Subject: Crawling worm kit for our online shop

Hello,

We sell craft and science kits online for children of six and up. For next year we want a wooden motorised worm that a child builds and that then crawls across a table or floor. We expect to sell 50,000 a year.

It must really creep like an inchworm: the back should rise and fall by at least 30 mm in each step. It should also cover a metre of smooth floor within 8 seconds. It needs a face that can be read in a small product picture. At any point of its step it should stay within 210 mm long (the width of our A4 instruction sheet), 110 mm wide and 240 mm high. Ready to run, it should weigh less than 150 g.

It runs on two AA alkaline cells (LR6, up to 14.5 x 50.5 mm), which the customer buys separately: 3 V, and about 0.8 W while crawling. Children will let it run into walls, and it must not stall there, even on tired cells. They will also press on its back, so it must take 15 N there without collapsing.

The kit travels in a padded mailer, in a pack of at most 250 x 180 x 45 mm. Most of our returns are for lost pieces, snapped pieces, and kits that were put together the wrong way round. A child with a small screwdriver should manage the build, with no soldering and no wet glue. It is used indoors and must pass EN 71 and EN IEC 62115.

We can pay 5 euros for a packed kit without cells, with tooling spread over the first year. Which processes and suppliers you use is up to you.

Kind regards,
Product manager, children's kits

## Design

**Humping and rolling are two jobs**

The brief asks for a back that rises 30 mm and for a metre in 8 s, which is 125 mm/s. The first idea is a true inchworm: two legs hinged at the top, opening and closing, with one-way wheels that turn the stroke into travel. With legs that fit the length limit, the wheelbase can swing by about 90 mm. At a geared toy motor's half turn a second that gives some 45 mm/s, or 22 s for the metre. It loses.

So I keep the hinged legs for the gait and drive the front wheels as well. The rear wheels run free. They slow down while the body stretches and catch up as it folds.

The front leg measures 96 mm along from axle to hinge and 8 mm across. The rear leg measures 92 and 9.5 mm. A crank on the front leg pulls a rod on the rear leg through a link. The crank shaft lies 32 mm from the hinge, the rod 19 mm, and the link is 36 mm between centres.

The crank radius is the real choice. At 15 mm, crank and link together reach 51 mm, which is 32 + 19: the frames would lie in line and could fold the wrong way. At 5.5 mm the hinge rises only about 19 mm. At 10 mm the reach runs from 26 to 46 mm, the frames open from 54 to 127 degrees, the wheelbase runs from 70 to 160 mm and the hinge rises 38 mm. Legs a fifth longer would hump more, but with 26 mm wheels they would stretch to about 218 mm, past the 210 allowed.

**One motor, and bands that give way**

The price rules out two motors or a special gearbox. I take the common yellow TT gear motor with a shaft at both ends, clamped in the front leg and pointing down towards the axle. Each shaft end carries a crank pulley.

To size the lift at the mass limit, I count half of the 150 g at the hinge, as the motor and the cells sit low in the legs. At the steepest point of the step the hinge rises 28 mm per radian of the crank, so lifting takes 0.74 N x 28 mm = 21 N mm. Friction adds an estimated 7 and the wheels 8, so 36 N mm at worst.

A rubber band runs from a 12 mm groove behind each pulley to the bare 2 mm front axle. With the band 1.1 mm thick, the ratio is 13.1 / 3.1 = 4.23, and one crank turn rolls 4.23 x π x 26 = 345 mm. At about 31 rpm that is 178 mm/s, less slip.

Against a wall the bands should slip at about 28 N mm of crank torque. With the lift and friction, the motor then needs 56 N mm. The 1:48 gearbox stalls below 40 on 3 V, so I take the 1:120: 88 N mm on fresh cells and about 70 on tired ones. With toothed belts, the tyres' grip would set the load instead, and that varies from floor to floor. A stalled motor draws about 0.8 A, three times its working current.

Each band runs between a collar and a wheel hub, in a gap of 1.4 mm. The pulley's large rim groove stays empty, since one band there would overrun the other.

**A hand on the back**

Pressing hurts most at full stretch. With 15 N on the hinge, the front wheels carry 7.3 N at 82 mm from it, so the links must hold 600 N mm on a lever of 10.6 mm: 57 N. A single link, 28.6 mm off the centre line, would twist the frames with 1.6 N m. I use two, one on each side, at 28 N each. At full stretch, crank and link are in line, so this pull doesn't turn the motor. Higher up it does: 15 N x 28 mm = 420 N mm at the crank is far more than the motor can hold, so the legs sink to full stretch, where the frames need a stop.

The cross rod overhangs the rear plates by 13.1 mm up to the link's middle. 28.4 N x 13.1 mm / 0.785 mm³ = 474 MPa, which would bend soft wire for good. It is spring steel, and so are the hinge shaft and both axles, all from one 2 mm wire.

The motor's own acetal shaft is weaker. Its flats are bare next to the pulley's socket, 16.6 mm from the link: 470 N mm on 9.6 mm³ makes 49 MPa, against a yield near 65. Play and the rod's bending raise the pull further.

So each front plate runs on past the hinge in an ear, which meets the cross rod at 129 degrees and clears it by 0.7 mm at full stretch. The links must give 0.38 mm before the ears touch. The cross rod bends by 0.57 mm at 28 N, so even without play the links pull with about 19 N each, and the motor's shaft sees 33 MPa. With play, the ears may take it all: 600 N mm on the rod's 19 mm is 32 N, or 16 N each. That makes 5 MPa in an ear, where even soft plywood takes about 15.

**Wood from one sheet, and four mouldings**

Two front plates, two rear plates, a cross plate, two links and a gauge for the pulleys are laser-cut from 2 mm plywood. Small bridges hold them all in the sheet, so they travel flat and don't get lost. Without its own bridge, the cross plate would go loose into the pack. A laser needs no tooling and cuts 2.25 mm running holes directly. Moulded frames would need more moulds and wouldn't be wood.

The plates lie flat on the 18.8 mm gearbox, held by two M3 x 25 screws. The screws end 0.2 mm inside the nuts' faces, so no thread sticks out. The two front plates differ, but can't be swapped: the gear motor has a peg on one side and solder tags on the other, and only the right plate has the hole for each. Nor can one be turned over alone: its only axle hole lies off the middle, so the axle wouldn't pass.

The other paired pieces are alike left and right. At 50,000 kits, moulds pay for the 100,000 pulleys, 200,000 hubs, 200,000 tyres and 800,000 collars. The pulley is acetal, with slides for its grooves. The hub is polypropylene, with three ribs in its bore that yield to the plain axle under a thumb. Its bore is blind, so it covers the axle's end. Tyres and collars are thermoplastic elastomer. The collars have a 1.7 mm bore and grip any of the 2 mm shafts.

No child could press steel pins into the pulleys, so the crank pins come pressed in.

The battery holder is bought with its switch and sits in a notch of the rear leg, across from the motor. Two 26 AWG leads run from it over the hinge and along the gearbox's edge to the motor. They must be soldered before the far plate goes on, so we do that before packing.

The face is one pipe cleaner, threaded through the top of the front plates and twisted into a stem and a fork. It carries two 30 mm foam balls of 0.4 g with stick-on eyes. Solid balls up there would add to the lift.

**Building it and mending it**

1. Clamp the motor between the front plates.
2. Tab the rear plates onto the cross plate, and screw the holder down.
3. Join the frames with the hinge shaft, then pass the cross rod through.
4. Screw on the pulleys with their pins in line, as the gauge shows.
5. Fit the axles, the front axle's collars and the bands.
6. Fit the links between their collars, then press on the wheels.
7. Add feelers, eyes and cells.

A new band means taking off a link and a wheel. I accept that for a drive with no more parts than this.

**Check against the brief**

- Hump of 30 mm: met, 38 mm.
- A metre in 8 s: 5.6 s worked out, and slip adds to that; to be tested.
- Length 210 mm: met, 186 at full stretch.
- Width 110 mm: met, about 98 over the eyeballs. The feelers are bent by hand, so the instructions must show the spread.
- Height 240 mm: met, about 215 when folded.
- Face in a small picture: not shown. The eyes are 20 mm with 13 mm pupils, about a tenth of the worm's height, and must be judged in a picture at the shop's size.
- Mass 150 g: met by estimate, 129 g with cells.
- Cells up to 14.5 x 50.5 mm: met as drawn, since two take 29 of 29.3 mm across and leave the spring 2.4 mm; to be tried in the bought holder.
- 3 V and 0.8 W: 0.25 A expected, so 0.75 W; to be tested.
- Wall on tired cells: 56 N mm needed against about 70; to be tested with the fuse in, as the bands' grip is an estimate and the fuse's voltage drop comes off the 70. Nor may the fuse trip there.
- 15 N on the back: missed higher up in the step; at full stretch, to be tested. The motor's shaft is the weak spot, at 33 MPa with the ears' help. Without them, it and the cross rod could bend until the frames snap through. Pressed higher up in the step, the back first sinks by up to 38 mm and can drive the gears backwards. Only a dearer, self-locking gearbox would hold the back up, so I ask the buyer: may it sink to full stretch? If so, the gear teeth must still be worked out for the 420 N mm.
- Pack: thickness met, as the deepest piece, a foam ball, is 30 mm and the sheet adds 2. The layout in the pack and the mailer's knocks are to be tested.
- Lost and snapped pieces: not shown. The sheet holds only the wood, so collars, screws and bands need a closed bag. Whether children can break the plates out whole is to be tested.
- Build by a child, with no soldering or wet glue: to be tested with children. Lining up the two crank pins is the step most likely to go wrong. The shaft's two flats allow half a turn's error, so the sheet carries a gauge, a U with a 50 mm gap and 30 mm legs. Held over the front leg from the front, it stands square on both pins only when they are in line. If both front plates are turned over, their ears point forward and stop nothing, so the instructions must show the ears pointing back.
- EN 71 and EN IEC 62115: missed for want of a fuse; the rest is to be tested. Crank pins of 27 mm and a cross rod of 80 mm would stand 11.8 and 6.7 mm out of their outer collars. At 14.5 and 65 mm they end inside these soft collars, as the hinge shaft does. Fingers must be tested where the ears close on the cross rod, and so must the leads, which pass close beside the ears and are thicker than the 0.7 mm gap. A tie must keep them out of it, and the model doesn't have one yet. Without a fuse, the kit is for alkaline cells only. Print can't ensure that, so the plus lead needs a resettable fuse at the holder, its rating and voltage drop to be worked out.
- 5 euros: not costed. Before release, the bought parts, cutting, soldering, packing and the moulds' share over 50,000 kits must be priced. The single plywood sheet, the standard motor and holder, the shared wire and having only four moulds serve it.

The model that follows shows the worm without the gauge, which is only a tool, and it doesn't have the fuse or the leads' tie yet. I won't release it before both are settled and the buyer has answered on the sinking back.

design.py (build123d, millimetres) builds the pieces and their assembly, and ends with product, the parts list, where each made piece names the folder of its shop programs. Its other words: bodies: what moves as one, the first standing still; joins: how the copies of a body hold; joints: a tree, each at 0 in the pose drawn; holds_by: the pair that keeps a setting, or hand, or load; stops: copies that meet at the end of a range; loops: pins that close a linkage; couples: gears, screws, belts and cables; rolls: how it runs on the floor; cables: drawn only; order: each copy with the way it comes from, and how far; show: about six seconds of the product at work; along: threaded on before the wire is fixed; bends: pressed aside as the other moves; in_place: wound, tied or threaded where it sits; yearly: how many are made in a year; spec: the ratings, loads, sizes and flows of such a product; drives: what moves each axis. Part 1 of 2:

FILE: design.py
"""Worm robot: a plywood crawler kit with one gear motor, a crank linkage and band-driven front wheels."""

from math import acos, atan2, cos, degrees, pi, radians, sin, tan

from build123d import *


# ---- Stock and fits
PLY = 2
SHAFT_D = 2
RUN_D = 2.25  # a shaft running in plywood
NIB_W, NIB_H = 0.8, 0.25  # the stubs of the bridges that hold a piece in the kit's sheet
PRESS_D = 1.95  # the bore for a knurled crank pin, which comes pressed into its pulley
KNURL_BACK = 0.3  # the pin's straight knurl rises to 2.15 and starts this far inside its seat; it is drawn plain
END_PLAY = 0.2
LEAD_IN = 0.3
GRIP_L = 2.9  # a moulded seat is straight for this length, and drafted beyond
DRAFT = 0.6
ROOT_R = 0.4  # inside corners of mouldings

# ---- Linkage: hinge, motor shaft, crank pin, cross rod
HINGE_TO_MOTOR = 32
CRANK_R = 10
LINK_CENTRES = 36
HINGE_TO_ROD = 19
OPENING = 85
LINK_L, LINK_W, LINK_NIB = 48.5, 10.5, 22

# ---- TT gear motor, standard outside; x from its shaft toward the nose, z along its shaft
BOX_NOSE, BOX_TAIL, BOX_H, BOX_W, BOX_R = 11.2, 25.7, 22.5, 18.8, 5
NECK_END, NECK_W = 37.5, 17
MOUNT_AT, MOUNT_PITCH, MOUNT_D = 20.5, 17.5, 3.1
PEG_AT, PEG_D, PEG_H = 11, 4, 1.8
HORN_AT, HORN_L, HORN_W, HORN_TOP = 32.5, 2, 4, 10.7
LUG_L, LUG_W, LUG_T, LUG_HOLE = 5, 5, 2.6, 2.4
OUT_D, OUT_FLATS, OUT_L, OUT_FLAT_L, OUT_HOLE, OUT_HOLE_L = 5.4, 3.6, 36.8, 7.5, 1.9, 7
STRAP_T, STRAP_W, STRAP_EYE_W = 0.8, 7, 12
# 130-size motor
CAN_AT, CAN_L, CAN_D, CAN_W, CAN_T = 27.3, 19.5, 20.2, 15.2, 0.5
CAP_L, CAP_T, CAP_BOSS_D, CAP_BOSS_L = 5, 1.2, 9.5, 2.6
TAG_AT, TAG_Y, TAG_W, TAG_TOP, TAG_T = 1.5, 4.6, 2, 10.5, 0.3
# Its gearing, 24/8 x 40/8 x 64/8 = 120, and its rotor
BOX_WALL, GEAR_PIN_D, GEAR_PLAY = 1.2, 1, 0.1
CROWN_MODULE, MIDDLE_MODULE, OUTPUT_MODULE, SHIFT, BACKLASH = 0.5, 0.35, 0.3, 0.4, 0.04
MOTOR_Z, CROWN_Z, CROWN_PINION_Z, MIDDLE_Z, MIDDLE_PINION_Z, OUTPUT_Z = 8, 24, 8, 40, 8, 64
MIDDLE_AT = OUTPUT_MODULE * (OUTPUT_Z + MIDDLE_PINION_Z) / 2
CROWN_AT = MIDDLE_AT + MIDDLE_MODULE * (MIDDLE_Z + CROWN_PINION_Z) / 2
CROWN_IN, CROWN_OUT, CROWN_T = 5.6, 6.6, 1.2
SLEEVE_D, MIDDLE_LEVEL, WHEEL_FACE, WHEEL_GAP, PINION_FACE = 1.8, -3, 3.4, 0.5, 3.5
CASE_SCREWS = [(-23.2, y) for y in (-5.8, 5.8)]
CASE_SCREW_D, CASE_SCREW_L, CASE_SCREW_HEAD = 1.7, 8, 3.4
ROTOR_R, STACK_AT, STACK_L, COMMUTATOR_D, MOTOR_NOSE_D, MOTOR_NOSE_L = 6.3, 4, 9, 4, 6, 1.5

# ---- Front plates: u up the plate from the axle, v outward
EDGE = 3  # from a corner hole to the edges
FRONT_W = 22
FRONT_MID = FRONT_W / 2 - EDGE
FRONT_HINGE_U = 96
FRONT_TIP = 4  # beyond the hinge
TOP_HOLES_U = 92
STOP_OPENING = 129  # the frames open to 127; here the plates' ears meet the cross rod and spare the motor's shaft
STOP_L, STOP_W, STOP_END = 26, 6, 23  # the ear, and its tip's distance from the hinge
STOP_BRACE = [(0, 4), (7, -5), (15, 1), (15, 4)]  # from the hinge, x toward the stopped rod; it stays inside the rod's path
FRONT_NIBS_U = (15, 70)
MOTOR_U = FRONT_HINGE_U - HINGE_TO_MOTOR
SCREW_HOLE_D, SCREW_EAR_R = 3.2, 3.8
HUB_HOLE_D, PEG_HOLE_D = 9.5, 4.5
HORN_WINDOW = (5, 6)
TAG_WINDOW, TAG_WINDOW_U = (10, 11), 14.5  # short, so that the plate lies on the motor's strap beyond it
MOTOR_SCREW_L, NUT_H, NUT_AF = 25, 2.4, 5.5
FRONT_IN = BOX_W / 2  # both plates are clamped flat on the gearbox; the leads run over it and aren't pinched under the far plate
FRONT_OUT = FRONT_IN + PLY

# ---- Rear plates and cross plate
REAR_W = 25
REAR_MID = REAR_W / 2 - EDGE
REAR_HINGE_U = 92
REAR_TIP, REAR_NIB_U = 4.5, 10
HEEL = [(-2, -EDGE), (-1.5, 13), (6, 20)]  # the arc round the axle's end
REAR_IN = 13.5
REAR_OUT = REAR_IN + PLY
TRAY_U, TRAY_V, NOTCH_PLAY = 37, 12.5, 0.5
TAB_W, TAB_PITCH, TAB_TOP, TAB_PRESS, SLOT_H = 4.6, 32, 7.6, 0.1, 2.3
TRAY_SCREW_PITCH, TRAY_SCREW_HOLE = 16, 2.5

# ---- Shafts and collars
HINGE_SHAFT_L, CROSS_ROD_L, AXLE_L, CRANK_PIN_L = 37, 65, 45, 14.5  # all end inside soft collars or hubs
COLLAR_D, COLLAR_L, COLLAR_BORE = 5, 3.5, 1.7  # soft sleeves, stretched onto their shafts and set by hand

# ---- Crank pulley: z outward from the tip of the motor's shaft
PULLEY_D, RIM_BACK, RIM_FACE, RIM_IN_D, WEB_T = 36, -1.2, 2.4, 30.4, 1.8
GROOVE_D, GROOVE_ROOT_W, GROOVE_TOP_W = 32.6, 1.4, 2.2
GROOVE_Z = (RIM_BACK + RIM_FACE) / 2
STEP_D, STEP_W, STEP_WALL, FLANGE_H, FLANGE_T, FLANK = 12, 1.4, 1, 1.8, 1, 0.4  # a second, small V groove on the back
STEP_TOP = RIM_BACK - 0.8
STEP_BACK = STEP_TOP - STEP_W - FLANGE_T
SOCKET_L, SOCKET_OD, SOCKET_PLAY = 6.4, 7.6, 0.1
SEAT_D, SEAT_TOP, SEAT_HOLE = 5.2, 4.2, 2.4
BOSS_D, BOSS_TOP, BOSS_INNER_R, BOSS_FLOOR, BOSS_RIB = 4, 5.5, 5.5, -0.3, 2

# ---- Band drive: two like bands run in line from the pulleys' small grooves to the smooth axle, each between a collar and a hub
# A band in a rim groove would overrun the other, so the far one takes the small groove as the near one does
BAND_T = 1.1  # as stretched
BAND_X = OUT_L / 2 + STEP_TOP - STEP_W / 2
BAND_RATIO = (STEP_D + BAND_T) / (SHAFT_D + BAND_T)

# ---- Wheel: z outward from the tyre's inner side
TYRE_D, TYRE_W, TYRE_SHOULDER, TYRE_STRETCH = 26, 7, 1, 0.45
TREADS, TREAD_W, TREAD_DEPTH, TREAD_L = 36, 0.5, 0.2, 2.9
HUB_D, HUB_INNER_D, HUB_WALL = 20, 21.4, 1.1
RIDGE_D, RIDGE_Z, RIDGE_W, RIDGE_GAP = 22.4, 3.9, 1.2, 3  # under the tyre
HUB_WEB, HUB_BOSS_D, HUB_BOSS_PROUD = (3.2, 4.3), 5, 0.5
HUB_BORE, CRUSH_RIBS, CRUSH_D, CRUSH_R, CRUSH_L = 2.15, 3, 1.9, 0.3, 4  # ribs in the bore yield to the plain axle under a thumb, about 35 N
SPOKES, RIB_T, RIB_H = 5, 0.9, 2.6
SPOKE_WINDOW = [(3.3, 0), (6.4, 2.4), (9.2, 1.3)]  # half of a window
SPOKE_FORK = [(2.4, 0.5), (6.9, 0.5), (9.2, 3.8)]  # half of the gap in a forked spoke
HUB_IN = BAND_X + STEP_W / 2  # the ends of the hubs' bosses
WHEEL_IN = HUB_IN + HUB_BOSS_PROUD

# ---- Battery holder with knife switch, bought as a unit, for two IEC LR6 (AA) cells: x up the rear frame, y across, z outward
CELL_D, CELL_L, CELL_NUB_D, CELL_NUB_L, CELL_PITCH = 14.3, 50.3, 5.1, 1.2, 14.5  # the kit is sold without its cells
TRAY_L, TRAY_W, TRAY_FLOOR, TRAY_WALL = 57, 31.8, 1.1, 1.2
TRAY_SIDE_H, TRAY_END_H, TRAY_END_R = 6, 15, 4
LIP_H, LIP_BARB = 12.3, 1.1
LIP_SPANS = [(-16, -1), (12, 22)]
FOOT_D, FOOT_HOLE, FOOT_H = 4.8, 1.7, TRAY_V - TAB_TOP
TAPPING_L = 9.5
FOOT_HOLE_TOP = TAPPING_L - PLY - FOOT_H + 0.6
CELL_Y = TRAY_FLOOR + CELL_D / 2
END_OUT = TRAY_L / 2 - CELL_Y * tan(radians(DRAFT))  # the end walls' faces, level with the cells' axes
END_IN = END_OUT - TRAY_WALL
RIVET_D, RIVET_HOLE, RIVET_HEAD_D, RIVET_HEAD_H, FLAT_HEAD_H = 2, 2.1, 3.5, 1.2, 0.4  # domed heads are the plus contacts; flat ones stay out of the cells' way
STRIP_T, STRIP_R = 0.3, 0.9
SPRING_WIRE, SPRING_BASE_R, SPRING_TIP_R, SPRING_PRESS = 0.5, 3, 2.4, 0.2
SPRING_FITTED = 2 * END_IN - CELL_L - STRIP_T - RIVET_HEAD_H
KNIFE_L, KNIFE_W, KNIFE_T, KNIFE_RISE = 24, 4.8, 0.7, 6.8
BEAD_FROM, BEAD_TO, BEAD_R, BEAD_H = 11, 21, 2.2, 0.25  # embossed along the knife; the jaw's tongue clicks over it
WASHER_D, WASHER_T, WASHER_GAP, WASHER_PRESS = 4.6, 0.2, 0.5, 0.1  # a bowed washer presses the pivot with 15 N and holds the open knife with 9 N mm
TRAY_SWITCH_H = CELL_Y + KNIFE_RISE - KNIFE_W / 2
REST_Y, REST_W, REST_L, REST_LIP = 12.2, 1.8, 2.4, 1.2  # the shut knife's stop
HEEL_L, HEEL_PLAY, LEDGE_W, LEDGE_PITCH = 3.4, 0.1, 0.9, 4.2  # post and jaw stand on ledges, so that they can't turn on their rivets
POST_W = 6.2
JAW_W, JAW_TONGUE_W, JAW_SLIT, JAW_ROOT, JAW_R = 7.4, 2.8, 0.6, 2.8, 0.6
JAW_FLATS, JAW_BENDS = (3, 1, 2.8, 0.9), (60, -80, 60)  # the tongue is formed 0.16 into the knife and presses with 3 N, 7 N on the bead; the knife opens with about 2.5 N
PRONG_L, FLARE_L, FLARE = 8.2, 0.7, 30  # the prongs' tips lead the knife in
LUG_EYE_W, LUG_EYE_R, LUG_TAIL_W, LUG_DROP, LUG_TAIL_L, LUG_WIRE_HOLE = 6.2, 1.2, 2.8, 3.6, 4, 1.3
BARRIER_L, BARRIER_H = 6.2, 12.5  # a rib stands out beyond both lugs, so that no pin or coin can bridge them

# ---- Feelers
PILE_D, CORE_D, TUFT_L, TUFT_PITCH = 6, 4.6, 1.4, 2
LOOP_D, LOOP_HALF, LOOP_H = 4.8, 14, 5.6
STEM_L, STEM_W, STEM_TWIST, STEM_LEAN = 35, 7.5, 35, 7
FORK_R, FORK_TURN, ARM_L = 27, 80, 44  # the arm's length is to the ball's centre
BALL_D, BALL_HOLE_D, BALL_HOLE_L, BALL_FLAT = 30, 3, 8, 0.6
EYE_TILT, EYE_SPLAY = 70, 6
EYE_D, EYE_H, CARD_T, FILM_T, PUPIL_D, PUPIL_T, PUPIL_DROP = 20, 4.2, 0.5, 0.25, 13, 0.3, 2.8

ON_BASE = (Align.CENTER, Align.CENTER, Align.MIN)
HANGING = (Align.CENTER, Align.CENTER, Align.MAX)
FLIP = Rot(180, 0, 0)
SLOPE = tan(radians(DRAFT))


def polar(r, angle):
    return Vector(r * cos(radians(angle)), r * sin(radians(angle)))


def mirrored(half):
    """A closed outline from its half above the x axis."""
    return [(x, -y) for x, y in half if y] + half[::-1]


# ================================================================ Plywood


def front_outline():
    """What both front plates share: strip, stop, ears round the motor screws, holes, and a window for the horn that holds the motor's strap."""
    with BuildSketch() as plate:
        with BuildLine():
            top = FRONT_W - EDGE
            Polyline((FRONT_HINGE_U, top), (-EDGE, top), (-EDGE, -EDGE), (FRONT_HINGE_U, -EDGE))
            ThreePointArc((FRONT_HINGE_U, -EDGE), (FRONT_HINGE_U + FRONT_TIP, FRONT_MID), (FRONT_HINGE_U, top))
        make_face()
        fillet(plate.vertices(), EDGE)
        stop = Pos(FRONT_HINGE_U, FRONT_MID) * Rot(0, 0, 180 + STOP_OPENING)
        with Locations(stop):
            Polygon(*STOP_BRACE, align=None)
        with Locations(stop * Pos(STOP_END - STOP_L / 2, (SHAFT_D + STOP_W) / 2)):
            SlotOverall(STOP_L, STOP_W)
        with Locations(*[(u, top) for u in FRONT_NIBS_U], Pos(-EDGE, FRONT_MID) * Rot(0, 0, 90)):
            Rectangle(NIB_W, 2 * NIB_H)
        with Locations((MOTOR_U - MOUNT_AT, FRONT_MID)), GridLocations(0, MOUNT_PITCH, 1, 2):
            Circle(SCREW_EAR_R)
            Circle(SCREW_HOLE_D / 2, mode=Mode.SUBTRACT)
        # Hinge, axle and feeler; the axle's hole lies off the middle, so that it doesn't pass if one plate is turned over
        with Locations((FRONT_HINGE_U, FRONT_MID), (0, 0), (TOP_HOLES_U, 2 * FRONT_MID)):
            Circle(RUN_D / 2, mode=Mode.SUBTRACT)
        with Locations((MOTOR_U, FRONT_MID)):
            Circle(HUB_HOLE_D / 2, mode=Mode.SUBTRACT)
        with Locations((MOTOR_U - HORN_AT, FRONT_MID)):
            Rectangle(*HORN_WINDOW, mode=Mode.SUBTRACT)
    return plate.sketch


def make_near_front_plate():
    with BuildPart() as plate:
        with BuildSketch():
            add(front_outline())
            with Locations((MOTOR_U - PEG_AT, FRONT_MID)):
                Circle(PEG_HOLE_D / 2, mode=Mode.SUBTRACT)
        extrude(amount=PLY)
    return plate.part


def make_far_front_plate():
    with BuildPart() as plate:
        with BuildSketch():
            add(front_outline())
            with Locations((TAG_WINDOW_U, FRONT_MID)):
                Rectangle(*TAG_WINDOW, mode=Mode.SUBTRACT)
        extrude(amount=PLY)
    return plate.part


def make_rear_plate():
    top, crown = REAR_W - EDGE, REAR_HINGE_U + REAR_TIP - REAR_W / 2
    notch = TRAY_L + NOTCH_PLAY
    with BuildPart() as plate:
        with BuildSketch():
            with BuildLine():
                ThreePointArc(*HEEL)
                Polyline(HEEL[-1], (TRAY_U - notch / 2, HEEL[-1][1]), (TRAY_U - notch / 2, TRAY_V), (TRAY_U + notch / 2, TRAY_V), (TRAY_U + notch / 2, top), (crown, top))
                ThreePointArc((crown, top), (crown + REAR_W / 2, REAR_MID), (crown, -EDGE))
                Line((crown, -EDGE), HEEL[0])
            make_face()
            with Locations((REAR_NIB_U, -EDGE)):
                Rectangle(NIB_W, 2 * NIB_H)
            with Locations((0, 0), (REAR_HINGE_U, REAR_MID), (REAR_HINGE_U - HINGE_TO_ROD, REAR_MID)):
                Circle(RUN_D / 2, mode=Mode.SUBTRACT)
            with Locations((TRAY_U, TAB_TOP - SLOT_H / 2)), GridLocations(TAB_PITCH, 0, 2, 1):
                Rectangle(TAB_W - TAB_PRESS, SLOT_H, mode=Mode.SUBTRACT)
        extrude(amount=PLY, dir=(0, 0, 1))
    return plate.part


def make_cross_plate():
    """Ties the rear plates together under the battery holder."""
    with BuildPart() as plate:
        with BuildSketch():
            Rectangle(TAB_PITCH + TAB_W, 2 * REAR_IN)
            with Locations(((TAB_PITCH + TAB_W) / 2, 0)):
                Rectangle(2 * NIB_H, NIB_W)
            with GridLocations(TAB_PITCH, 0, 2, 1):
                Rectangle(TAB_W, 2 * REAR_OUT)
            with GridLocations(TRAY_SCREW_PITCH, 0, 2, 1):
                Circle(TRAY_SCREW_HOLE / 2, mode=Mode.SUBTRACT)
        extrude(amount=PLY)
    return plate.part


def make_link():
    with BuildPart() as link:
        with BuildSketch():
            with Locations((LINK_CENTRES / 2, 0)):
                SlotOverall(LINK_L, LINK_W)
            with Locations((LINK_NIB, LINK_W / 2)):
                Rectangle(NIB_W, 2 * NIB_H)
            with Locations((0, 0), (LINK_CENTRES, 0)):
                Circle(RUN_D / 2, mode=Mode.SUBTRACT)
        extrude(amount=PLY)
    return link.part


# ================================================================ Shafts, collars, pulleys and wheels


def shaft(length):
    with BuildPart() as rod:
        Cylinder(SHAFT_D / 2, length)
        chamfer(rod.edges().filter_by(GeomType.CIRCLE), LEAD_IN)
    return rod.part


def make_hinge_shaft():
    return shaft(HINGE_SHAFT_L)


def make_cross_rod():
    return shaft(CROSS_ROD_L)


def make_axle():
    return shaft(AXLE_L)


def make_crank_pin():
    """Knurled where it stands in the pulley's boss."""
    return shaft(CRANK_PIN_L)


def make_collar():
    with BuildPart() as collar:
        Cylinder(COLLAR_D / 2, COLLAR_L)
        Hole(COLLAR_BORE / 2)
        chamfer(collar.edges().filter_by(GeomType.CIRCLE), LEAD_IN)
    return collar.part


def blind_bore(d, depth, mouth, slope=0):
    """A hole for a shaft, from its floor up, with a chamfer at its mouth."""
    with BuildPart() as hole:
        with BuildSketch(Plane.XZ):
            Polygon((0, 0), (d / 2, 0), (d / 2 + depth * slope, depth - LEAD_IN), (d / 2 + mouth, depth), (0, depth), align=None)
        revolve(axis=Axis.Z)
    return hole.part


def make_pulley():
    web, rim, root, step = RIM_BACK + WEB_T, PULLEY_D / 2, GROOVE_D / 2, STEP_D / 2
    bosses = [polar(r, a) for r in (CRANK_R, BOSS_INNER_R) for a in range(0, 360, 90)]
    with BuildPart() as pulley:
        with BuildSketch(Plane.XZ) as section:
            Polygon((SEAT_HOLE / 2, -SOCKET_L), (SOCKET_OD / 2, -SOCKET_L), (SOCKET_OD / 2 + SOCKET_L * SLOPE, RIM_BACK),
                    (step - STEP_WALL, RIM_BACK), (step - STEP_WALL + 0.1, STEP_BACK), (step + FLANGE_H, STEP_BACK), (step + FLANGE_H, STEP_TOP - STEP_W - FLANK),
                    (step, STEP_TOP - STEP_W), (step, STEP_TOP), (step + FLANGE_H, RIM_BACK - 0.2), (rim, RIM_BACK),
                    (rim, GROOVE_Z - GROOVE_TOP_W / 2), (root, GROOVE_Z - GROOVE_ROOT_W / 2), (root, GROOVE_Z + GROOVE_ROOT_W / 2), (rim, GROOVE_Z + GROOVE_TOP_W / 2),
                    (rim, RIM_FACE), (RIM_IN_D / 2 + LEAD_IN, RIM_FACE), (RIM_IN_D / 2 - LEAD_IN, web), (SEAT_D / 2 + SEAT_TOP * SLOPE, web), (SEAT_D / 2, SEAT_TOP),
                    (SEAT_HOLE / 2, SEAT_TOP), align=None)
            corners = section.vertices().filter_by(lambda v: v.X < root and (abs(v.Y - web) < 1e-6 or abs(v.Y - RIM_BACK) < 1e-6))
            fillet(corners, ROOT_R)
        revolve(axis=Axis.Z)
        with Locations(Pos(0, 0, web)), Locations(*bosses):
            Cone(BOSS_D / 2 + BOSS_TOP * SLOPE, BOSS_D / 2, BOSS_TOP - web, align=ON_BASE)
        # Ribs tie the bosses into a cross and brace the crank pin
        with BuildSketch(Plane.XY.offset(web)):
            with PolarLocations((CRANK_R + SEAT_D / 2 - WEB_T / 2) / 2, 4):
                Rectangle(CRANK_R - SEAT_D / 2 + WEB_T / 2, BOSS_RIB)
        extrude(amount=SEAT_TOP - web, taper=DRAFT)
        with Locations(Pos(0, 0, BOSS_FLOOR)), Locations(*bosses):
            add(blind_bore(PRESS_D, BOSS_TOP - BOSS_FLOOR, 0.2), mode=Mode.SUBTRACT)
        # The socket takes the TT motor's shaft, 5.4 with two flats 3.6 apart
        for depth, flare in ((0, 0), (GRIP_L, 0), (SOCKET_L - LEAD_IN, 0.1), (SOCKET_L, 0.1 + 2 * LEAD_IN)):
            with BuildSketch(Plane.XY.offset(-depth)):
                Circle((OUT_D + SOCKET_PLAY + flare) / 2)
                Rectangle(OUT_FLATS + SOCKET_PLAY + flare, SOCKET_OD, mode=Mode.INTERSECT)
        loft(ruled=True, mode=Mode.SUBTRACT)
    return pulley.part


def tyre_seat(stretch=0):
    """The half section of the hub's two seats, from the inner side out. Both are drafted from the ridge."""
    inner, outer = (HUB_INNER_D - stretch) / 2, (HUB_D - stretch) / 2
    return [(inner, 0), (inner + RIDGE_Z * SLOPE, RIDGE_Z), (outer + (TYRE_W - RIDGE_Z) * SLOPE, RIDGE_Z), (outer, TYRE_W)]


def ridge(stretch=0):
    """A broken ridge round the hub: the tyre snaps over it, and its gaps carry the torque."""
    with BuildSketch() as segments:
        Circle((RIDGE_D - stretch) / 2)
        Circle(HUB_D / 2 - 0.5, mode=Mode.SUBTRACT)
        with PolarLocations(RIDGE_D / 2, SPOKES, start_angle=180):
            Rectangle(RIDGE_D / 4, RIDGE_GAP, mode=Mode.SUBTRACT)
    return segments.sketch


def make_hub():
    rim, floor = HUB_D / 2, AXLE_L / 2 - WHEEL_IN
    with BuildPart() as hub:
        with BuildSketch(Plane.XZ) as section:
            Polygon((0, -HUB_BOSS_PROUD), (HUB_BOSS_D / 2, -HUB_BOSS_PROUD), (HUB_BOSS_D / 2 + TYRE_W * SLOPE, HUB_WEB[0]),
                    (HUB_INNER_D / 2 - HUB_WALL - LEAD_IN, HUB_WEB[0]), (HUB_INNER_D / 2 - HUB_WALL, 0), *tyre_seat(), (0, TYRE_W), align=None)
            fillet(section.vertices().filter_by_position(Axis.Y, HUB_WEB[0], HUB_WEB[0]), ROOT_R)
            chamfer(section.vertices().group_by(Axis.Y)[-1].sort_by(Axis.X)[-1], LEAD_IN)
        revolve(axis=Axis.Z)
        with BuildSketch(Plane.XY.offset(RIDGE_Z)):
            add(ridge())
        extrude(amount=-RIDGE_W)
        with Locations(Pos(0, 0, floor) * FLIP):
            add(blind_bore(HUB_BORE, floor + HUB_BOSS_PROUD, LEAD_IN, SLOPE), mode=Mode.SUBTRACT)
        with PolarLocations(CRUSH_D / 2 + CRUSH_R, CRUSH_RIBS):
            with Locations((0, 0, floor)):
                Cylinder(CRUSH_R, CRUSH_L, align=HANGING)
            with Locations((0, 0, floor - CRUSH_L)):
                Cone(CRUSH_R / 4, CRUSH_R, 1, align=HANGING)
        with BuildSketch(Plane.XY.offset(TYRE_W)):
            with PolarLocations(0, SPOKES):
                Polygon(*mirrored(SPOKE_WINDOW), align=None)
            with PolarLocations(0, SPOKES, start_angle=180):
                Polygon(*mirrored(SPOKE_FORK), align=None)
            Circle(rim - HUB_WALL, mode=Mode.INTERSECT)
        extrude(amount=HUB_WEB[1] - TYRE_W, mode=Mode.SUBTRACT)
        with BuildSketch(Plane.XY.offset(HUB_WEB[0])):
            with PolarLocations((rim + HUB_BOSS_D / 2) / 2 - LEAD_IN, SPOKES, start_angle=180):
                Rectangle(rim - HUB_BOSS_D / 2, RIB_T)
        extrude(amount=-RIB_H)
    return hub.part


def make_tyre():
    with BuildPart() as tyre:
        with BuildSketch(Plane.XZ) as section:
            Polygon((TYRE_D / 2, 0), (TYRE_D / 2, TYRE_W), *tyre_seat(TYRE_STRETCH)[::-1], align=None)
            fillet(section.vertices().group_by(Axis.X)[-1], TYRE_SHOULDER)
        revolve(axis=Axis.Z)
        with BuildSketch(Plane.XY.offset(RIDGE_Z)):
            add(ridge(TYRE_STRETCH))
        extrude(amount=-RIDGE_W, mode=Mode.SUBTRACT)
        # Two staggered rows of shallow sipes run in from the shoulders
        for z, start in ((0, 0), (TYRE_W - TREAD_L, 180 / TREADS)):
            with BuildSketch(Plane.XY.offset(z)):
                with PolarLocations(TYRE_D / 2, TREADS, start_angle=start):
                    Rectangle(2 * TREAD_DEPTH, TREAD_W)
            extrude(amount=TREAD_L, mode=Mode.SUBTRACT)
    return tyre.part


def make_band():
    """A rubber band stretched from a pulley's small groove to the front axle, in the front plates' coordinates."""
    pulley = Vector(MOTOR_U, FRONT_MID)
    wrap = degrees(acos((SHAFT_D - STEP_D) / 2 / pulley.length))
    heading = degrees(atan2(pulley.Y, pulley.X))
    with BuildPart() as rubber:
        with BuildSketch():
            for out, mode in ((BAND_T, Mode.ADD), (0, Mode.SUBTRACT)):
                with BuildLine():
                    large = ThreePointArc(*[pulley + polar(STEP_D / 2 + out, heading + turn) for turn in (-wrap, 0, wrap)])
                    small = ThreePointArc(*[polar(SHAFT_D / 2 + out, heading + turn) for turn in (wrap, 180, -wrap)])
                    Line(large @ 1, small @ 0)
                    Line(small @ 1, large @ 0)
                make_face(mode=mode)
        extrude(amount=BAND_T / 2, both=True)
    return rubber.part


# ================================================================ The gear motor, bought as a unit

ROOM_Z = BOX_W / 2 - BOX_WALL
GEAR_L = 2 * (ROOM_Z - GEAR_PLAY)
CAN_END = CAN_AT + CAN_L
CAP_END = CAN_END + CAP_L


def across_motor(at):
    """The plane across the motor's axis, facing its tail; x is the box's height and y its width."""
    return Plane((-at, 0, 0), x_dir=(0, -1, 0), z_dir=(-1, 0, 0))


def flatted(d, w):
    with BuildSketch() as section:
        Circle(d / 2)
        Rectangle(d, w, mode=Mode.INTERSECT)
    return section.sketch


def box_outline(inset=0):
    with BuildSketch() as outline:
        with Locations(((BOX_NOSE - BOX_TAIL) / 2, 0)):
            Rectangle(BOX_NOSE + BOX_TAIL - 2 * inset, BOX_H - 2 * inset)
        fillet(outline.vertices().group_by(Axis.X)[-1], BOX_R - inset)
    return outline.sketch


def spur(teeth, module, shift, turn=0):
    """Involute teeth of 20 degrees; with no turn, a tooth points along x."""
    pitch_r, pressure = module * teeth / 2, radians(20)
    base, tip, root = pitch_r * cos(pressure), pitch_r + module * min(1 + shift, 1.25), pitch_r + module * (shift - 1.25)
    foot = max(base, root + 0.01)

    def half_angle(r):
        roll = acos(base / r)
        return degrees((pi / 2 + 2 * shift * tan(pressure) - BACKLASH / module) / teeth + tan(pressure) - pressure - tan(roll) + roll)

    with BuildSketch() as gear:
        with BuildLine():
            for k in range(teeth):
                at = turn + 360 * k / teeth
                for side in (-1, 1):
                    ThreePointArc(*[polar(r, at + side * half_angle(r)) for r in (foot, (foot + tip) / 2, tip)])
                Line(polar(tip, at - half_angle(tip)), polar(tip, at + half_angle(tip)))
                gap = (at + half_angle(foot), at + 360 / teeth - half_angle(foot))
                Polyline(polar(foot, gap[0]), polar(root, gap[0]), polar(root, gap[1]), polar(foot, gap[1]))
        make_face()
    return gear.sketch


def make_gear_case():
    with BuildPart() as case:
        with BuildSketch(Plane.XY.offset(-ROOM_Z)):
            add(box_outline())
        extrude(amount=BOX_W - BOX_WALL)
        with BuildSketch(across_motor(BOX_TAIL)):
            add(flatted(BOX_H, NECK_W))
        extrude(amount=NECK_END - BOX_TAIL)
        with Locations((BOX_NOSE + LUG_L / 2, 0, 0)):
            Box(LUG_L, LUG_W, LUG_T)
            Cylinder(LUG_HOLE / 2, LUG_T, mode=Mode.SUBTRACT)
        with Locations((-HORN_AT, 0, 0)):
            Box(HORN_L, HORN_W, 2 * HORN_TOP)
        # The gears' room, with pillars for the mounting holes and the case screws
        with BuildSketch(Plane.XY.offset(-ROOM_Z)):
            add(box_outline(BOX_WALL))
            with Locations((-MOUNT_AT, 0)), GridLocations(0, MOUNT_PITCH, 1, 2):
                Circle(MOUNT_D / 2 + 0.8, mode=Mode.SUBTRACT)
            with Locations((-BOX_TAIL, 0)), GridLocations(0, BOX_H - 7, 1, 2):
                Rectangle(2 * (BOX_TAIL - MOUNT_AT) - 1, 7.4, mode=Mode.SUBTRACT)
        extrude(amount=2 * ROOM_Z, mode=Mode.SUBTRACT)
        with Locations((-CROWN_AT, 0, ROOM_Z)):
            Cylinder(CROWN_OUT + 0.3, ROOM_Z - 0.5, align=HANGING, mode=Mode.SUBTRACT)
        with BuildSketch(across_motor(CAN_AT)):
            add(flatted(CAN_D + GEAR_PLAY, CAN_W + GEAR_PLAY))
        extrude(amount=NECK_END, mode=Mode.SUBTRACT)
        with Locations(across_motor(CAN_AT)):
            Cylinder((MOTOR_NOSE_D + GEAR_PLAY) / 2, CAN_AT - CROWN_AT, align=HANGING, mode=Mode.SUBTRACT)
        Hole((OUT_D + GEAR_PLAY) / 2)
        with Locations((-MOUNT_AT, 0)), GridLocations(0, MOUNT_PITCH, 1, 2):
            Hole(MOUNT_D / 2)
        with Locations(*[(-at, 0, ROOM_Z) for at in (MIDDLE_AT, CROWN_AT)]):
            Cylinder(GEAR_PIN_D / 2, BOX_WALL, mode=Mode.SUBTRACT)
        with Locations(*[(x, y, -BOX_W / 2) for x, y in CASE_SCREWS]):
            Cylinder(CASE_SCREW_D / 2, CASE_SCREW_L + 0.6, align=ON_BASE, mode=Mode.SUBTRACT)
    return case.part


def make_gear_lid():
    with BuildPart() as lid:
        with BuildSketch(Plane.XY.offset(-BOX_W / 2)):
            add(box_outline())
        extrude(amount=BOX_WALL)
        with Locations((-PEG_AT, 0, -BOX_W / 2)):
            Cylinder(PEG_D / 2, PEG_H, align=HANGING)
        fillet(lid.edges().group_by(Axis.Z)[0], 0.6)
        Hole((OUT_D + GEAR_PLAY) / 2, BOX_W)
        with Locations((-MOUNT_AT, 0)), GridLocations(0, MOUNT_PITCH, 1, 2):
            Hole(MOUNT_D / 2, BOX_W)
        with Locations(*[(-at, 0, -ROOM_Z) for at in (MIDDLE_AT, CROWN_AT)]):
            Cylinder(GEAR_PIN_D / 2, BOX_WALL, mode=Mode.SUBTRACT)
        with Locations(*[Pos(x, y, -BOX_W / 2) * FLIP for x, y in CASE_SCREWS]):
            CounterSinkHole(CASE_SCREW_D / 2 + 0.05, CASE_SCREW_HEAD / 2, BOX_WALL, 90)
    return lid.part


def make_case_screw():
    with BuildPart() as screw:
        Cylinder(CASE_SCREW_D / 2, CASE_SCREW_L, align=HANGING)
        Cone(CASE_SCREW_D / 2, CASE_SCREW_HEAD / 2, (CASE_SCREW_HEAD - CASE_SCREW_D) / 2, align=HANGING)
        with PolarLocations(0, 2, angular_range=180):
            Box(1.8, 0.4, 1.2, mode=Mode.SUBTRACT)
    return screw.part


def make_gear_pin():
    with BuildPart() as pin:
        Cylinder(GEAR_PIN_D / 2, 2 * ROOM_Z + BOX_WALL)
    return pin.part


def make_output_shaft():
    with BuildPart() as out:
        Cylinder(OUT_D / 2, OUT_L)
        with GridLocations(OUT_FLATS + OUT_D, 0, 2, 1), Locations((0, 0, (OUT_L - OUT_FLAT_L) / 2), (0, 0, (OUT_FLAT_L - OUT_L) / 2)):
            Box(OUT_D, OUT_D, OUT_FLAT_L, mode=Mode.SUBTRACT)
        with Locations(Pos(0, 0, OUT_L / 2), FLIP * Pos(0, 0, OUT_L / 2)):
            Cylinder(OUT_HOLE / 2, OUT_HOLE_L, align=HANGING, mode=Mode.SUBTRACT)
        Cylinder(OUT_D / 2 + 0.7, GEAR_L)
        with BuildSketch(Plane.XY.offset(MIDDLE_LEVEL - WHEEL_GAP)):
            add(spur(OUTPUT_Z, OUTPUT_MODULE, -SHIFT))
        extrude(amount=-WHEEL_FACE)
    return out.part


def make_middle_gear():
    with BuildPart() as gear:
        Cylinder(SLEEVE_D / 2, GEAR_L)
        with BuildSketch(Plane.XY.offset(MIDDLE_LEVEL)):
            add(spur(MIDDLE_Z, MIDDLE_MODULE, -SHIFT))
        extrude(amount=WHEEL_FACE)
        with BuildSketch(Plane.XY.offset(MIDDLE_LEVEL)):
            add(spur(MIDDLE_PINION_Z, OUTPUT_MODULE, SHIFT, 180 / MIDDLE_PINION_Z))
        extrude(amount=-WHEEL_FACE - 2 * WHEEL_GAP)
        Hole((GEAR_PIN_D + GEAR_PLAY) / 2)
    return gear.part


def make_crown_gear():
    pitch_z = CROWN_MODULE * (MOTOR_Z / 2 + SHIFT)
    tip, root = pitch_z - 0.8 * CROWN_MODULE, pitch_z + 1.1 * CROWN_MODULE
    half = [CROWN_MODULE * pi / 4 - 2 * BACKLASH + (z - pitch_z) * tan(radians(20)) for z in (tip, root)]
    with BuildPart() as gear:
        Cylinder(SLEEVE_D / 2, GEAR_L)
        with Locations((0, 0, root)):
            Cylinder(CROWN_OUT, CROWN_T, align=ON_BASE)
        with BuildSketch(*[Plane(polar(CROWN_IN, a), x_dir=polar(1, a + 90), z_dir=polar(1, a)) for a in range(0, 360, 360 // CROWN_Z)]):
            Polygon((-half[0], tip), (half[0], tip), (half[1], root), (-half[1], root), align=None)
        extrude(amount=CROWN_OUT - CROWN_IN - 0.1)
        with BuildSketch(Plane.XY.offset(root)):
            add(spur(CROWN_PINION_Z, MIDDLE_MODULE, SHIFT, 180 / CROWN_PINION_Z))
        extrude(amount=MIDDLE_LEVEL - WHEEL_GAP / 2 - root)
        Hole((GEAR_PIN_D + GEAR_PLAY) / 2)
    return gear.part


def make_motor_pinion():
    with BuildPart() as pinion:
        with BuildSketch(across_motor(CAN_AT - MOTOR_NOSE_L - GEAR_PLAY)):
            add(spur(MOTOR_Z, CROWN_MODULE, SHIFT, 180 / MOTOR_Z))
            Circle(SHAFT_D / 2, mode=Mode.SUBTRACT)
        extrude(amount=-PINION_FACE)
    return pinion.part


def make_motor_can():
    with BuildPart() as can:
        with BuildSketch(across_motor(CAN_AT)):
            add(flatted(CAN_D, CAN_W))
        extrude(amount=CAN_L)
        with BuildSketch(across_motor(CAN_AT + CAN_T)):
            add(flatted(CAN_D - 2 * CAN_T, CAN_W - 2 * CAN_T))
        extrude(amount=CAN_L, mode=Mode.SUBTRACT)
        with Locations(across_motor(CAN_AT)):
            Cylinder(MOTOR_NOSE_D / 2, MOTOR_NOSE_L, align=HANGING)
            Cylinder((SHAFT_D + GEAR_PLAY / 2) / 2, CAN_L, mode=Mode.SUBTRACT)
        # Two tabs, lanced from the rim, are bent into the end cap's grooves
        with Locations(across_motor(CAN_END)):
            with GridLocations(CAN_D, 3, 2, 2):
                Box(2, 0.6, 3, mode=Mode.SUBTRACT)
            with GridLocations(CAN_D - 1.2, 0, 2, 1):
                Box(1, 2.2, CAN_T, align=ON_BASE)
    return can.part


def make_motor_cap():
    with BuildPart() as cap:
        with BuildSketch(across_motor(CAN_END)):
            add(flatted(CAN_D, CAN_W))
        extrude(amount=CAP_L)
        fillet(cap.edges().group_by(Axis.X)[0], 1.2)
        with Locations(across_motor(CAP_END)):
            Cylinder(CAP_BOSS_D / 2, CAP_BOSS_L, align=ON_BASE)
        fillet(cap.edges().group_by(Axis.X)[0], 0.8)
        with BuildSketch(across_motor(CAN_END)):
            add(flatted(CAN_D - 4, CAN_W - 2 * CAP_T))
        extrude(amount=CAP_L - CAP_T, mode=Mode.SUBTRACT)
        with Locations(across_motor(CAN_END)):
            Cylinder((SHAFT_D + GEAR_PLAY / 2) / 2, CAN_L, mode=Mode.SUBTRACT)
            with GridLocations(CAN_D, 0, 2, 1):
                Box(2.2, 2.4, CAP_L, align=ON_BASE, mode=Mode.SUBTRACT)
            with Locations((0, CAN_W / 2, TAG_AT)), GridLocations(2 * TAG_Y, 0, 2, 1):
                Box(TAG_T, 3, TAG_W, mode=Mode.SUBTRACT)
    return cap.part


def make_motor_brush():
    """A brush leaf that lies on the commutator and ends in a solder tag; z is along the motor."""
    touch = COMMUTATOR_D / 2
    with BuildPart() as brush:
        with BuildSketch():
            Polygon((touch, -1.5), (touch + TAG_T, -1.5), (touch + TAG_T, 1.4), (TAG_Y + TAG_T / 2, 3.3), (TAG_Y + TAG_T / 2, TAG_TOP), (TAG_Y - TAG_T / 2, TAG_TOP),
                    (TAG_Y - TAG_T / 2, 3.5), (touch, 1.55), align=None)
        extrude(amount=TAG_W / 2, both=True)
        with Locations(Pos(TAG_Y, TAG_TOP - TAG_W / 2) * Rot(0, 90, 0)):
            Hole(0.45, 1)
    return brush.part


def make_motor_magnet():
    with BuildPart() as magnet:
        with BuildSketch(across_motor(CAN_AT + STACK_AT - 1.5)):
            add(flatted(CAN_D - 2 * CAN_T, CAN_W - 3))
            Circle(ROTOR_R + 0.4, mode=Mode.SUBTRACT)
            Rectangle(7, CAN_W, mode=Mode.SUBTRACT)
            split(bisect_by=Plane.YZ)
        extrude(amount=STACK_L + 3)
    return magnet.part


def make_motor_rotor():
    """Shaft, three-pole stack and commutator."""
    front = CAN_AT - MOTOR_NOSE_L - PINION_FACE - 0.5
    with BuildPart() as rotor:
        with BuildSketch(across_motor(CAN_AT + STACK_AT)):
            Circle(ROTOR_R)
            Circle(ROTOR_R - 1, mode=Mode.SUBTRACT)
            with PolarLocations(ROTOR_R, 3, start_angle=60):
                Rectangle(3, 2, mode=Mode.SUBTRACT)
            with PolarLocations(ROTOR_R / 2 - 0.25, 3):
                Rectangle(ROTOR_R - 0.5, 1.6)
            Circle(2)
        extrude(amount=STACK_L)
        with Locations(across_motor(front)):
            Cylinder(SHAFT_D / 2, CAP_END + CAP_BOSS_L + 0.6 - front, align=ON_BASE)
        with Locations(across_motor(CAP_END - CAP_T - GEAR_PLAY)):
            Cylinder(COMMUTATOR_D / 2, 6, align=HANGING)
    return rotor.part


def make_motor_coil():
    with BuildPart() as coil:
        with BuildSketch(Plane.XZ.offset(2.1)):
            with Locations((-CAN_AT - STACK_AT - STACK_L / 2, 0)):
                RectangleRounded(STACK_L + 3.4, 5, 1.7)
                Rectangle(STACK_L, 1.6, mode=Mode.SUBTRACT)
        extrude(amount=2.5)
    return coil.part


def make_motor_strap():
    inside = NECK_W / 2
    with BuildPart() as strap:
        with BuildSketch(Plane.XZ):
            with Locations((-CAP_END - STRAP_T, 0)):
                RectangleRounded(2 * CAP_END, 2 * (inside + STRAP_T), 2 + STRAP_T, align=(Align.MIN, Align.CENTER))
            with Locations((-CAP_END, 0)):
                RectangleRounded(2 * CAP_END, 2 * inside, 2, align=(Align.MIN, Align.CENTER), mode=Mode.SUBTRACT)
        extrude(amount=STRAP_EYE_W / 2, both=True)
        with BuildSketch():
            with Locations((-HORN_AT - 0.5, 0)):
                RectangleRounded(9, STRAP_EYE_W - 2, 1)
            with Locations((-(HORN_AT + CAP_END) / 2, 0)):
                Rectangle(CAP_END - HORN_AT, STRAP_W)
            with Locations((-CAP_END - STRAP_T / 2, 0)):
                Rectangle(STRAP_T, STRAP_EYE_W)
            with Locations((HORN_L / 2 - HORN_AT, 0)):
                Rectangle(2 * HORN_L, HORN_W + 0.6, align=(Align.MAX, Align.CENTER), mode=Mode.SUBTRACT)
        extrude(amount=BOX_W, both=True, mode=Mode.INTERSECT)
        with Locations(across_motor(CAP_END)):
            Cylinder((CAP_BOSS_D + GEAR_PLAY) / 2, CAP_L, mode=Mode.SUBTRACT)
    return strap.part


# ================================================================ The battery holder with its knife switch, bought as a unit

SIDE_IN = TRAY_W / 2 - TRAY_WALL  # the side walls' inner faces, at the floor
LIP_UNDER = LIP_H - 1
LIP_TIP = SIDE_IN - LIP_BARB
LIP_WINDOW_W = 3
FLOOR_SLOT = (7, 2)


def under_lips():
    """The section of the room under both lips, down through the windows in the floor."""
    with BuildSketch() as room:
        Polygon((SIDE_IN - LIP_WINDOW_W, 0), (SIDE_IN + 0.15, 0), (SIDE_IN, LIP_UNDER - 1.6), (LIP_TIP, LIP_UNDER), (SIDE_IN - LIP_WINDOW_W + 0.3, LIP_UNDER), align=None)
        mirror(about=Plane.YZ)
    return room.sketch


def make_tray():
    """x along the cells, y across them, z up from the underside."""
    with BuildPart() as room:
        with BuildSketch(Plane.XY.offset(TRAY_FLOOR)):
            Rectangle(2 * (END_IN - (CELL_Y - TRAY_FLOOR) * SLOPE), 2 * SIDE_IN - 0.1)
        extrude(amount=TRAY_END_H, taper=-DRAFT)
        fillet(room.edges().group_by(Axis.Z)[0], ROOT_R)
    with BuildPart() as tray:
        with BuildSketch():
            Rectangle(TRAY_L, TRAY_W)
        extrude(amount=TRAY_END_H, taper=DRAFT)
        fillet(tray.edges().filter_by(Axis.X).group_by(Axis.Z)[-1], TRAY_END_R)
        add(room.part, mode=Mode.SUBTRACT)
        # The wall at the switch is lower, to clear the knife's rivet
        with BuildSketch(Plane.YZ):
            Rectangle(2 * TRAY_W, 2 * TRAY_END_H, align=(Align.CENTER, Align.MIN))
            RectangleRounded(TRAY_W, 2 * TRAY_SWITCH_H, TRAY_END_R, mode=Mode.SUBTRACT)
        extrude(amount=-TRAY_L, mode=Mode.SUBTRACT)
        with BuildSketch(Plane.XZ):
            with Locations((0, TRAY_SIDE_H)):
                Trapezoid(2 * (END_IN - (CELL_Y - TRAY_SIDE_H) * SLOPE), TRAY_END_H, 90 + DRAFT, align=(Align.CENTER, Align.MIN))
        extrude(amount=TRAY_W, both=True, mode=Mode.SUBTRACT)
        # Two lips on each side curl over the cell, 0.8 past its widest line
        for start, end in LIP_SPANS:
            with BuildSketch(Plane.YZ.offset(start)):
                with BuildLine():
                    foot, knee = (TRAY_W / 2 - TRAY_SIDE_H * SLOPE, TRAY_SIDE_H), (TRAY_W / 2 - CELL_Y * SLOPE, CELL_Y)
                    Polyline(knee, foot, (SIDE_IN, TRAY_SIDE_H), (LIP_TIP, LIP_UNDER), (LIP_TIP + 0.6, LIP_H), (LIP_TIP + 1.1, LIP_H))
                    RadiusArc((LIP_TIP + 1.1, LIP_H), knee, CELL_D / 2 + TRAY_WALL)
                make_face()
                mirror(about=Plane.YZ)
            extrude(amount=end - start, dir=(1, 0, 0))
            with BuildSketch(Plane.YZ.offset(start)):
                add(under_lips())
            extrude(amount=end - start, dir=(1, 0, 0), mode=Mode.SUBTRACT)
        with BuildSketch():
            with Locations((TRAY_L / 2 + BARRIER_L, 0)):
                Rectangle(BARRIER_L + TRAY_WALL / 2, TRAY_WALL, align=(Align.MAX, Align.CENTER))
        extrude(amount=BARRIER_H, taper=DRAFT)
        # A low ridge parts the cells; two feet take the screws from the cross plate
        with BuildSketch(Plane.XY.offset(TRAY_FLOOR)):
            SlotOverall(TRAY_L - 16, 1.6)
        extrude(amount=2.8, taper=5)
        with GridLocations(TRAY_SCREW_PITCH, 0, 2, 1):
            Cone(FOOT_D / 2 - FOOT_H * SLOPE, FOOT_D / 2, FOOT_H, align=HANGING)
            with Locations((0, 0, TRAY_FLOOR)):
                Cone(FOOT_D / 2, FOOT_D / 2 - 1, FOOT_HOLE_TOP + 0.7 - TRAY_FLOOR, align=ON_BASE)
            with Locations(Pos(0, 0, -FOOT_H) * FLIP):
                CounterSinkHole(FOOT_HOLE / 2, FOOT_HOLE / 2 + LEAD_IN, FOOT_H + FOOT_HOLE_TOP, 90)
        # Ledges under post and jaw, and a notched rest that stops the knife and keeps it from straining the jaw
        with BuildSketch(Plane.XY.offset(TRAY_FLOOR)):
            with Locations((-END_IN, 0)), GridLocations(0, CELL_PITCH, 1, 2), GridLocations(0, LEDGE_PITCH, 1, 2):
                Rectangle(2 * LEDGE_W, LEDGE_W)
        extrude(amount=CELL_Y - HEEL_L - HEEL_PLAY - TRAY_FLOOR, taper=DRAFT)
        with BuildSketch(Plane.XY.offset(TRAY_FLOOR)):
            with Locations((REST_L - END_IN, -REST_Y)):
                Rectangle(REST_L + TRAY_WALL / 2, REST_W, align=(Align.MAX, Align.CENTER))
        extrude(amount=TRAY_SWITCH_H + REST_LIP - TRAY_FLOOR, taper=DRAFT)
        with BuildSketch(Plane.XZ):
            with Locations((STRIP_T + KNIFE_T + END_PLAY - END_IN, TRAY_SWITCH_H)):
                Polygon((-REST_L, 0), (0, 0), (0.1, REST_LIP / 2), (0.5, REST_LIP), (-REST_L, REST_LIP), align=None)
        extrude(amount=TRAY_W, both=True, mode=Mode.SUBTRACT)
        with BuildSketch():
            with Locations((TRAY_L / 4, 0)), GridLocations(0, CELL_PITCH, 1, 2):
                SlotOverall(*FLOOR_SLOT)
        extrude(amount=TRAY_FLOOR, mode=Mode.SUBTRACT)
        with Locations(Pos(0, 0, CELL_Y) * Rot(0, 90, 0)), GridLocations(0, CELL_PITCH, 1, 2):
            Hole(RIVET_HOLE / 2, TRAY_L)
    return tray.part


def folded(flats, bends):
    """The side view of a strip that starts along x with its underside on y = 0: flats, and bends between them (positive upward)."""
    with BuildSketch() as side:
        with BuildLine():
            at, heading = Vector(0, STRIP_T / 2), 0
            for k, flat in enumerate(flats):
                at = Line(at, at + polar(flat, heading)) @ 1
                if k < len(bends):
                    at = JernArc(at, polar(1, heading), STRIP_R + STRIP_T / 2, bends[k]) @ 1
                    heading += bends[k]
        trace(line_width=STRIP_T)
    return side.sketch


def knife_bead():
    """The embossing punch: a round-ended bar along the knife, whose crest stands BEAD_H above z = 0."""
    with BuildPart() as bead:
        with BuildSketch(Plane.XY.offset(BEAD_H - BEAD_R)):
            SlotCenterPoint(((BEAD_FROM + BEAD_TO) / 2, 0), (BEAD_FROM, 0), 2 * BEAD_R)
            Rectangle(2 * KNIFE_L, KNIFE_W, align=(Align.CENTER, Align.MAX), mode=Mode.SUBTRACT)
        revolve(axis=Axis((0, 0, BEAD_H - BEAD_R), (1, 0, 0)))
    return bead.part


def make_knife():
    with BuildPart() as knife:
        with BuildSketch():
            SlotCenterPoint((KNIFE_L / 2, 0), (0, 0), KNIFE_W)
            Circle(RIVET_HOLE / 2, mode=Mode.SUBTRACT)
        extrude(amount=KNIFE_T)
        with Locations((0, 0, KNIFE_T)):
            add(knife_bead())
        split(bisect_by=Plane.XY)
        add(knife_bead(), mode=Mode.SUBTRACT)
    return knife.part


def make_knife_washer():
    """A bowed spring washer: its edges stand on z = 0, and its crest presses on the rivet's head."""
    r, bow = WASHER_D / 2, WASHER_GAP + WASHER_PRESS - WASHER_T
    with BuildPart() as washer:
        with BuildSketch(Plane.XZ):
            with BuildLine():
                for lift in (0, WASHER_T):
                    ThreePointArc((-r, lift), (0, bow + lift), (r, lift))
                for x in (-r, r):
                    Line((x, 0), (x, WASHER_T))
            make_face()
        extrude(amount=WASHER_D, both=True)
        with BuildSketch():
            Circle(r - 0.01)
            Circle(RIVET_HOLE / 2, mode=Mode.SUBTRACT)
        extrude(amount=1, mode=Mode.INTERSECT)
    return washer.part


def make_post():
    """Carries the knife's pivot above a cell's plus contact. x is up."""
    with BuildPart() as post:
        with BuildSketch():
            SlotCenterPoint((KNIFE_RISE / 2, 0), (0, 0), POST_W)
            RectangleRounded(2 * HEEL_L, POST_W, JAW_R)
            with Locations((0, 0), (KNIFE_RISE, 0)):
                Circle(RIVET_HOLE / 2, mode=Mode.SUBTRACT)
        extrude(amount=STRIP_T)
    return post.part


def make_jaw():
    """Two prongs behind the knife and a sprung tongue before it, all with flared tips. x is up."""
    with BuildPart() as jaw:
        with BuildSketch(Plane.XZ):
            add(folded([PRONG_L, FLARE_L], [-FLARE]))
        extrude(amount=JAW_W / 2, both=True)
        with BuildSketch():
            RectangleRounded(2 * HEEL_L, JAW_W, JAW_R)
        extrude(amount=STRIP_T)
        with Locations((JAW_ROOT, 0)):
            Box(PRONG_L, JAW_TONGUE_W + 2 * JAW_SLIT, PRONG_L, align=(Align.MIN, Align.CENTER, Align.CENTER), mode=Mode.SUBTRACT)
        with BuildSketch(Plane.XZ):
            add(folded(JAW_FLATS, JAW_BENDS))
        extrude(amount=JAW_TONGUE_W / 2, both=True)
        Hole(RIVET_HOLE / 2)
    return jaw.part


def make_lug():
    with BuildPart() as lug:
        with BuildSketch():
            RectangleRounded(LUG_EYE_W, LUG_EYE_W, LUG_EYE_R)
        extrude(amount=STRIP_T)
        with BuildSketch(Plane.XZ):
            add(folded([LUG_DROP, LUG_TAIL_L], [90]))
        extrude(amount=LUG_TAIL_W / 2, both=True)
        Hole(RIVET_HOLE / 2)
        with Locations(Pos(LUG_DROP + STRIP_R, 0, STRIP_T + STRIP_R + LUG_TAIL_L - LUG_TAIL_W / 2) * Rot(0, 90, 0)):
            Hole(LUG_WIRE_HOLE / 2, 1)
    return lug.part

def make_cell_spring():
    """A conical contact spring, 6 long when free, whose eye lies under a rivet's head."""
    eye, tip, steps = (RIVET_HOLE + SPRING_WIRE) / 2, SPRING_FITTED + SPRING_PRESS - SPRING_WIRE, 12
    # turns, radius and height at the stations of the wire
    stations = [(0, eye, 0), (0.7, eye, 0), (1.3, SPRING_BASE_R, 0), (1.6, SPRING_BASE_R, 0), (3.8, SPRING_TIP_R, tip), (4.3, SPRING_TIP_R - 0.4, tip)]
    points = []
    for a, b in zip(stations, stations[1:]):
        count = round((b[0] - a[0]) * steps)
        for k in range(count):
            turns, r, z = (p + (q - p) * k / count for p, q in zip(a, b))
            points.append(polar(r, 360 * turns) + Vector(0, 0, z + SPRING_WIRE / 2))
    with BuildPart() as spring:
        with BuildLine():
            wire = Spline(*points)
        with BuildSketch(Plane(wire @ 0, z_dir=wire % 0)):
            Circle(SPRING_WIRE / 2)
        sweep(path=wire)
    return spring.part


def rivet(grip, domed=False):
    """As set: its first head stands on z = 0, and its closing head is flat."""
    with BuildPart() as pin:
        Cylinder(RIVET_D / 2, grip, align=HANGING)
        with Locations(Pos(), Pos(0, 0, -grip) * FLIP):
            Cylinder(RIVET_HEAD_D / 2, FLAT_HEAD_H, align=ON_BASE)
        if domed:
            with BuildSketch(Plane.XZ):
                with BuildLine():
                    crown, rim = (0, RIVET_HEAD_H), (RIVET_HEAD_D / 2, FLAT_HEAD_H)
                    Polyline(rim, (0, FLAT_HEAD_H), crown)
                    TangentArc(crown, rim, tangent=(1, 0))
                make_face()
            revolve(axis=Axis.Z)
    return pin.part


def make_contact_rivet():
    return rivet(TRAY_WALL + STRIP_T, domed=True)


def make_spring_rivet():
    return rivet(TRAY_WALL + STRIP_T + SPRING_WIRE)


def make_pivot_rivet():
    return rivet(KNIFE_T + STRIP_T + WASHER_GAP)


def make_cell():
    with BuildPart() as cell:
        Cylinder(CELL_D / 2, CELL_L - CELL_NUB_L, align=ON_BASE)
        chamfer(cell.edges().filter_by(GeomType.CIRCLE), 0.4)
        Cylinder(CELL_NUB_D / 2, CELL_L, align=ON_BASE)
    return cell.part


# ================================================================ Feelers and eyes

LOOP_TOP = Pos(TOP_HOLES_U, 2 * FRONT_MID + LOOP_H)
STEM = LOOP_TOP * Rot(0, 0, STEM_LEAN) * Plane(origin=(0, 0, 0), x_dir=(0, 0, 1), z_dir=(0, 1, 0)).location  # x across the robot, y up the stem
ARM_ROOT = Vector(0, STEM_L + FORK_R) + polar(FORK_R, FORK_TURN - 90)


def make_feeler():
    """One pipe cleaner: threaded through both front plates, twisted into a stem and spread into a fork. In the front plates' coordinates."""
    shown = ARM_L - BALL_D / 2
    with BuildLine() as fork:
        tip = ARM_ROOT + polar(shown, FORK_TURN)
        Line((-tip.X, tip.Y), (-ARM_ROOT.X, ARM_ROOT.Y))
        ThreePointArc((-ARM_ROOT.X, ARM_ROOT.Y), (0, STEM_L), ARM_ROOT)
        Line(ARM_ROOT, tip)
    path = fork.wire().moved(STEM)
    count = round(path.length / TUFT_PITCH)
    with BuildPart() as feeler:
        with BuildLine(Plane.YZ.offset(TOP_HOLES_U)) as loop:
            low = 2 * FRONT_MID
            FilletPolyline((low, -LOOP_HALF), (low + LOOP_H, -LOOP_HALF), (low + LOOP_H, LOOP_HALF), (low, LOOP_HALF), radius=LOOP_D / 2 + 0.2, close=True)
        with BuildSketch(Plane(loop.wire() @ 0, z_dir=loop.wire() % 0)):
            Circle(LOOP_D / 2)
        sweep(path=loop.wire())
        with Locations(*[Pos(TOP_HOLES_U, low + rise, k * TUFT_PITCH) for rise, reach in ((0, 4), (LOOP_H, 5)) for k in range(-reach, reach + 1)]):
            Cylinder(PILE_D / 2, TUFT_L)
        # The pile is pressed flat where it lies on the plates and passes through them
        with BuildSketch(Plane.XY.offset(FRONT_IN), Plane.XY.offset(-FRONT_OUT)):
            with Locations((TOP_HOLES_U, low)):
                Rectangle(2 * PILE_D, 2 * EDGE)
                Circle(RUN_D / 2, mode=Mode.SUBTRACT)
        extrude(amount=PLY, mode=Mode.SUBTRACT)
        up = STEM * Rot(-90, 0, 0)
        with Locations(up):
            Cylinder(CORE_D / 2 - 0.2, STEM_L, align=ON_BASE)
        with BuildSketch(*[up * Pos(0, 0, k * TUFT_PITCH) * Rot(0, 0, k * STEM_TWIST) for k in range(1, STEM_L // TUFT_PITCH - 1)]):
            SlotOverall(STEM_W, PILE_D - 0.4)
        extrude(amount=TUFT_L + 0.2)
        with BuildSketch(Plane(path @ 0, z_dir=path % 0)):
            Circle(CORE_D / 2)
        sweep(path=path)
        with Locations(*[Plane(path @ ((k + 0.5) / count), z_dir=path % ((k + 0.5) / count)) for k in range(count)]):
            Cylinder(PILE_D / 2, TUFT_L)
        with Locations(Plane(path @ 0, z_dir=-(path % 0)), Plane(path @ 1, z_dir=path % 1)):
            Cylinder(BALL_HOLE_D / 2 + 0.1, BALL_HOLE_L, align=ON_BASE)
    return feeler.part


EYE_SEAT = Rot(0, EYE_TILT, 0) * Pos(0, 0, BALL_D / 2 - BALL_FLAT)


def make_eyeball():
    """A craft ball of expanded polystyrene, pierced by the feeler's wire."""
    with BuildPart() as ball:
        Sphere(BALL_D / 2, rotation=(0, 0, 180))
        with Locations((0, 0, BALL_HOLE_L - BALL_D / 2)):
            Cylinder(BALL_HOLE_D / 2, BALL_D, align=HANGING, mode=Mode.SUBTRACT)
        split(bisect_by=Plane(EYE_SEAT), keep=Keep.BOTTOM)  # the eye presses a small flat into it
    return ball.part


def make_eye_card():
    with BuildPart() as card:
        Cylinder(EYE_D / 2, CARD_T, align=ON_BASE)
    return card.part


def make_eye_dome():
    with BuildPart() as dome:
        for inset, mode in ((0, Mode.ADD), (FILM_T, Mode.SUBTRACT)):
            with BuildSketch(Plane.XZ):
                with BuildLine():
                    rim, top = (EYE_D / 2 - inset, 1), (0, EYE_H - inset)
                    Polyline(top, (0, 0), (rim[0], 0), rim)
                    TangentArc(top, rim, tangent=(1, 0))
                make_face()
            revolve(axis=Axis.Z, mode=mode)
    return dome.part


def make_pupil():
    with BuildPart() as pupil:
        Cylinder(PUPIL_D / 2, PUPIL_T, align=ON_BASE)
    return pupil.part
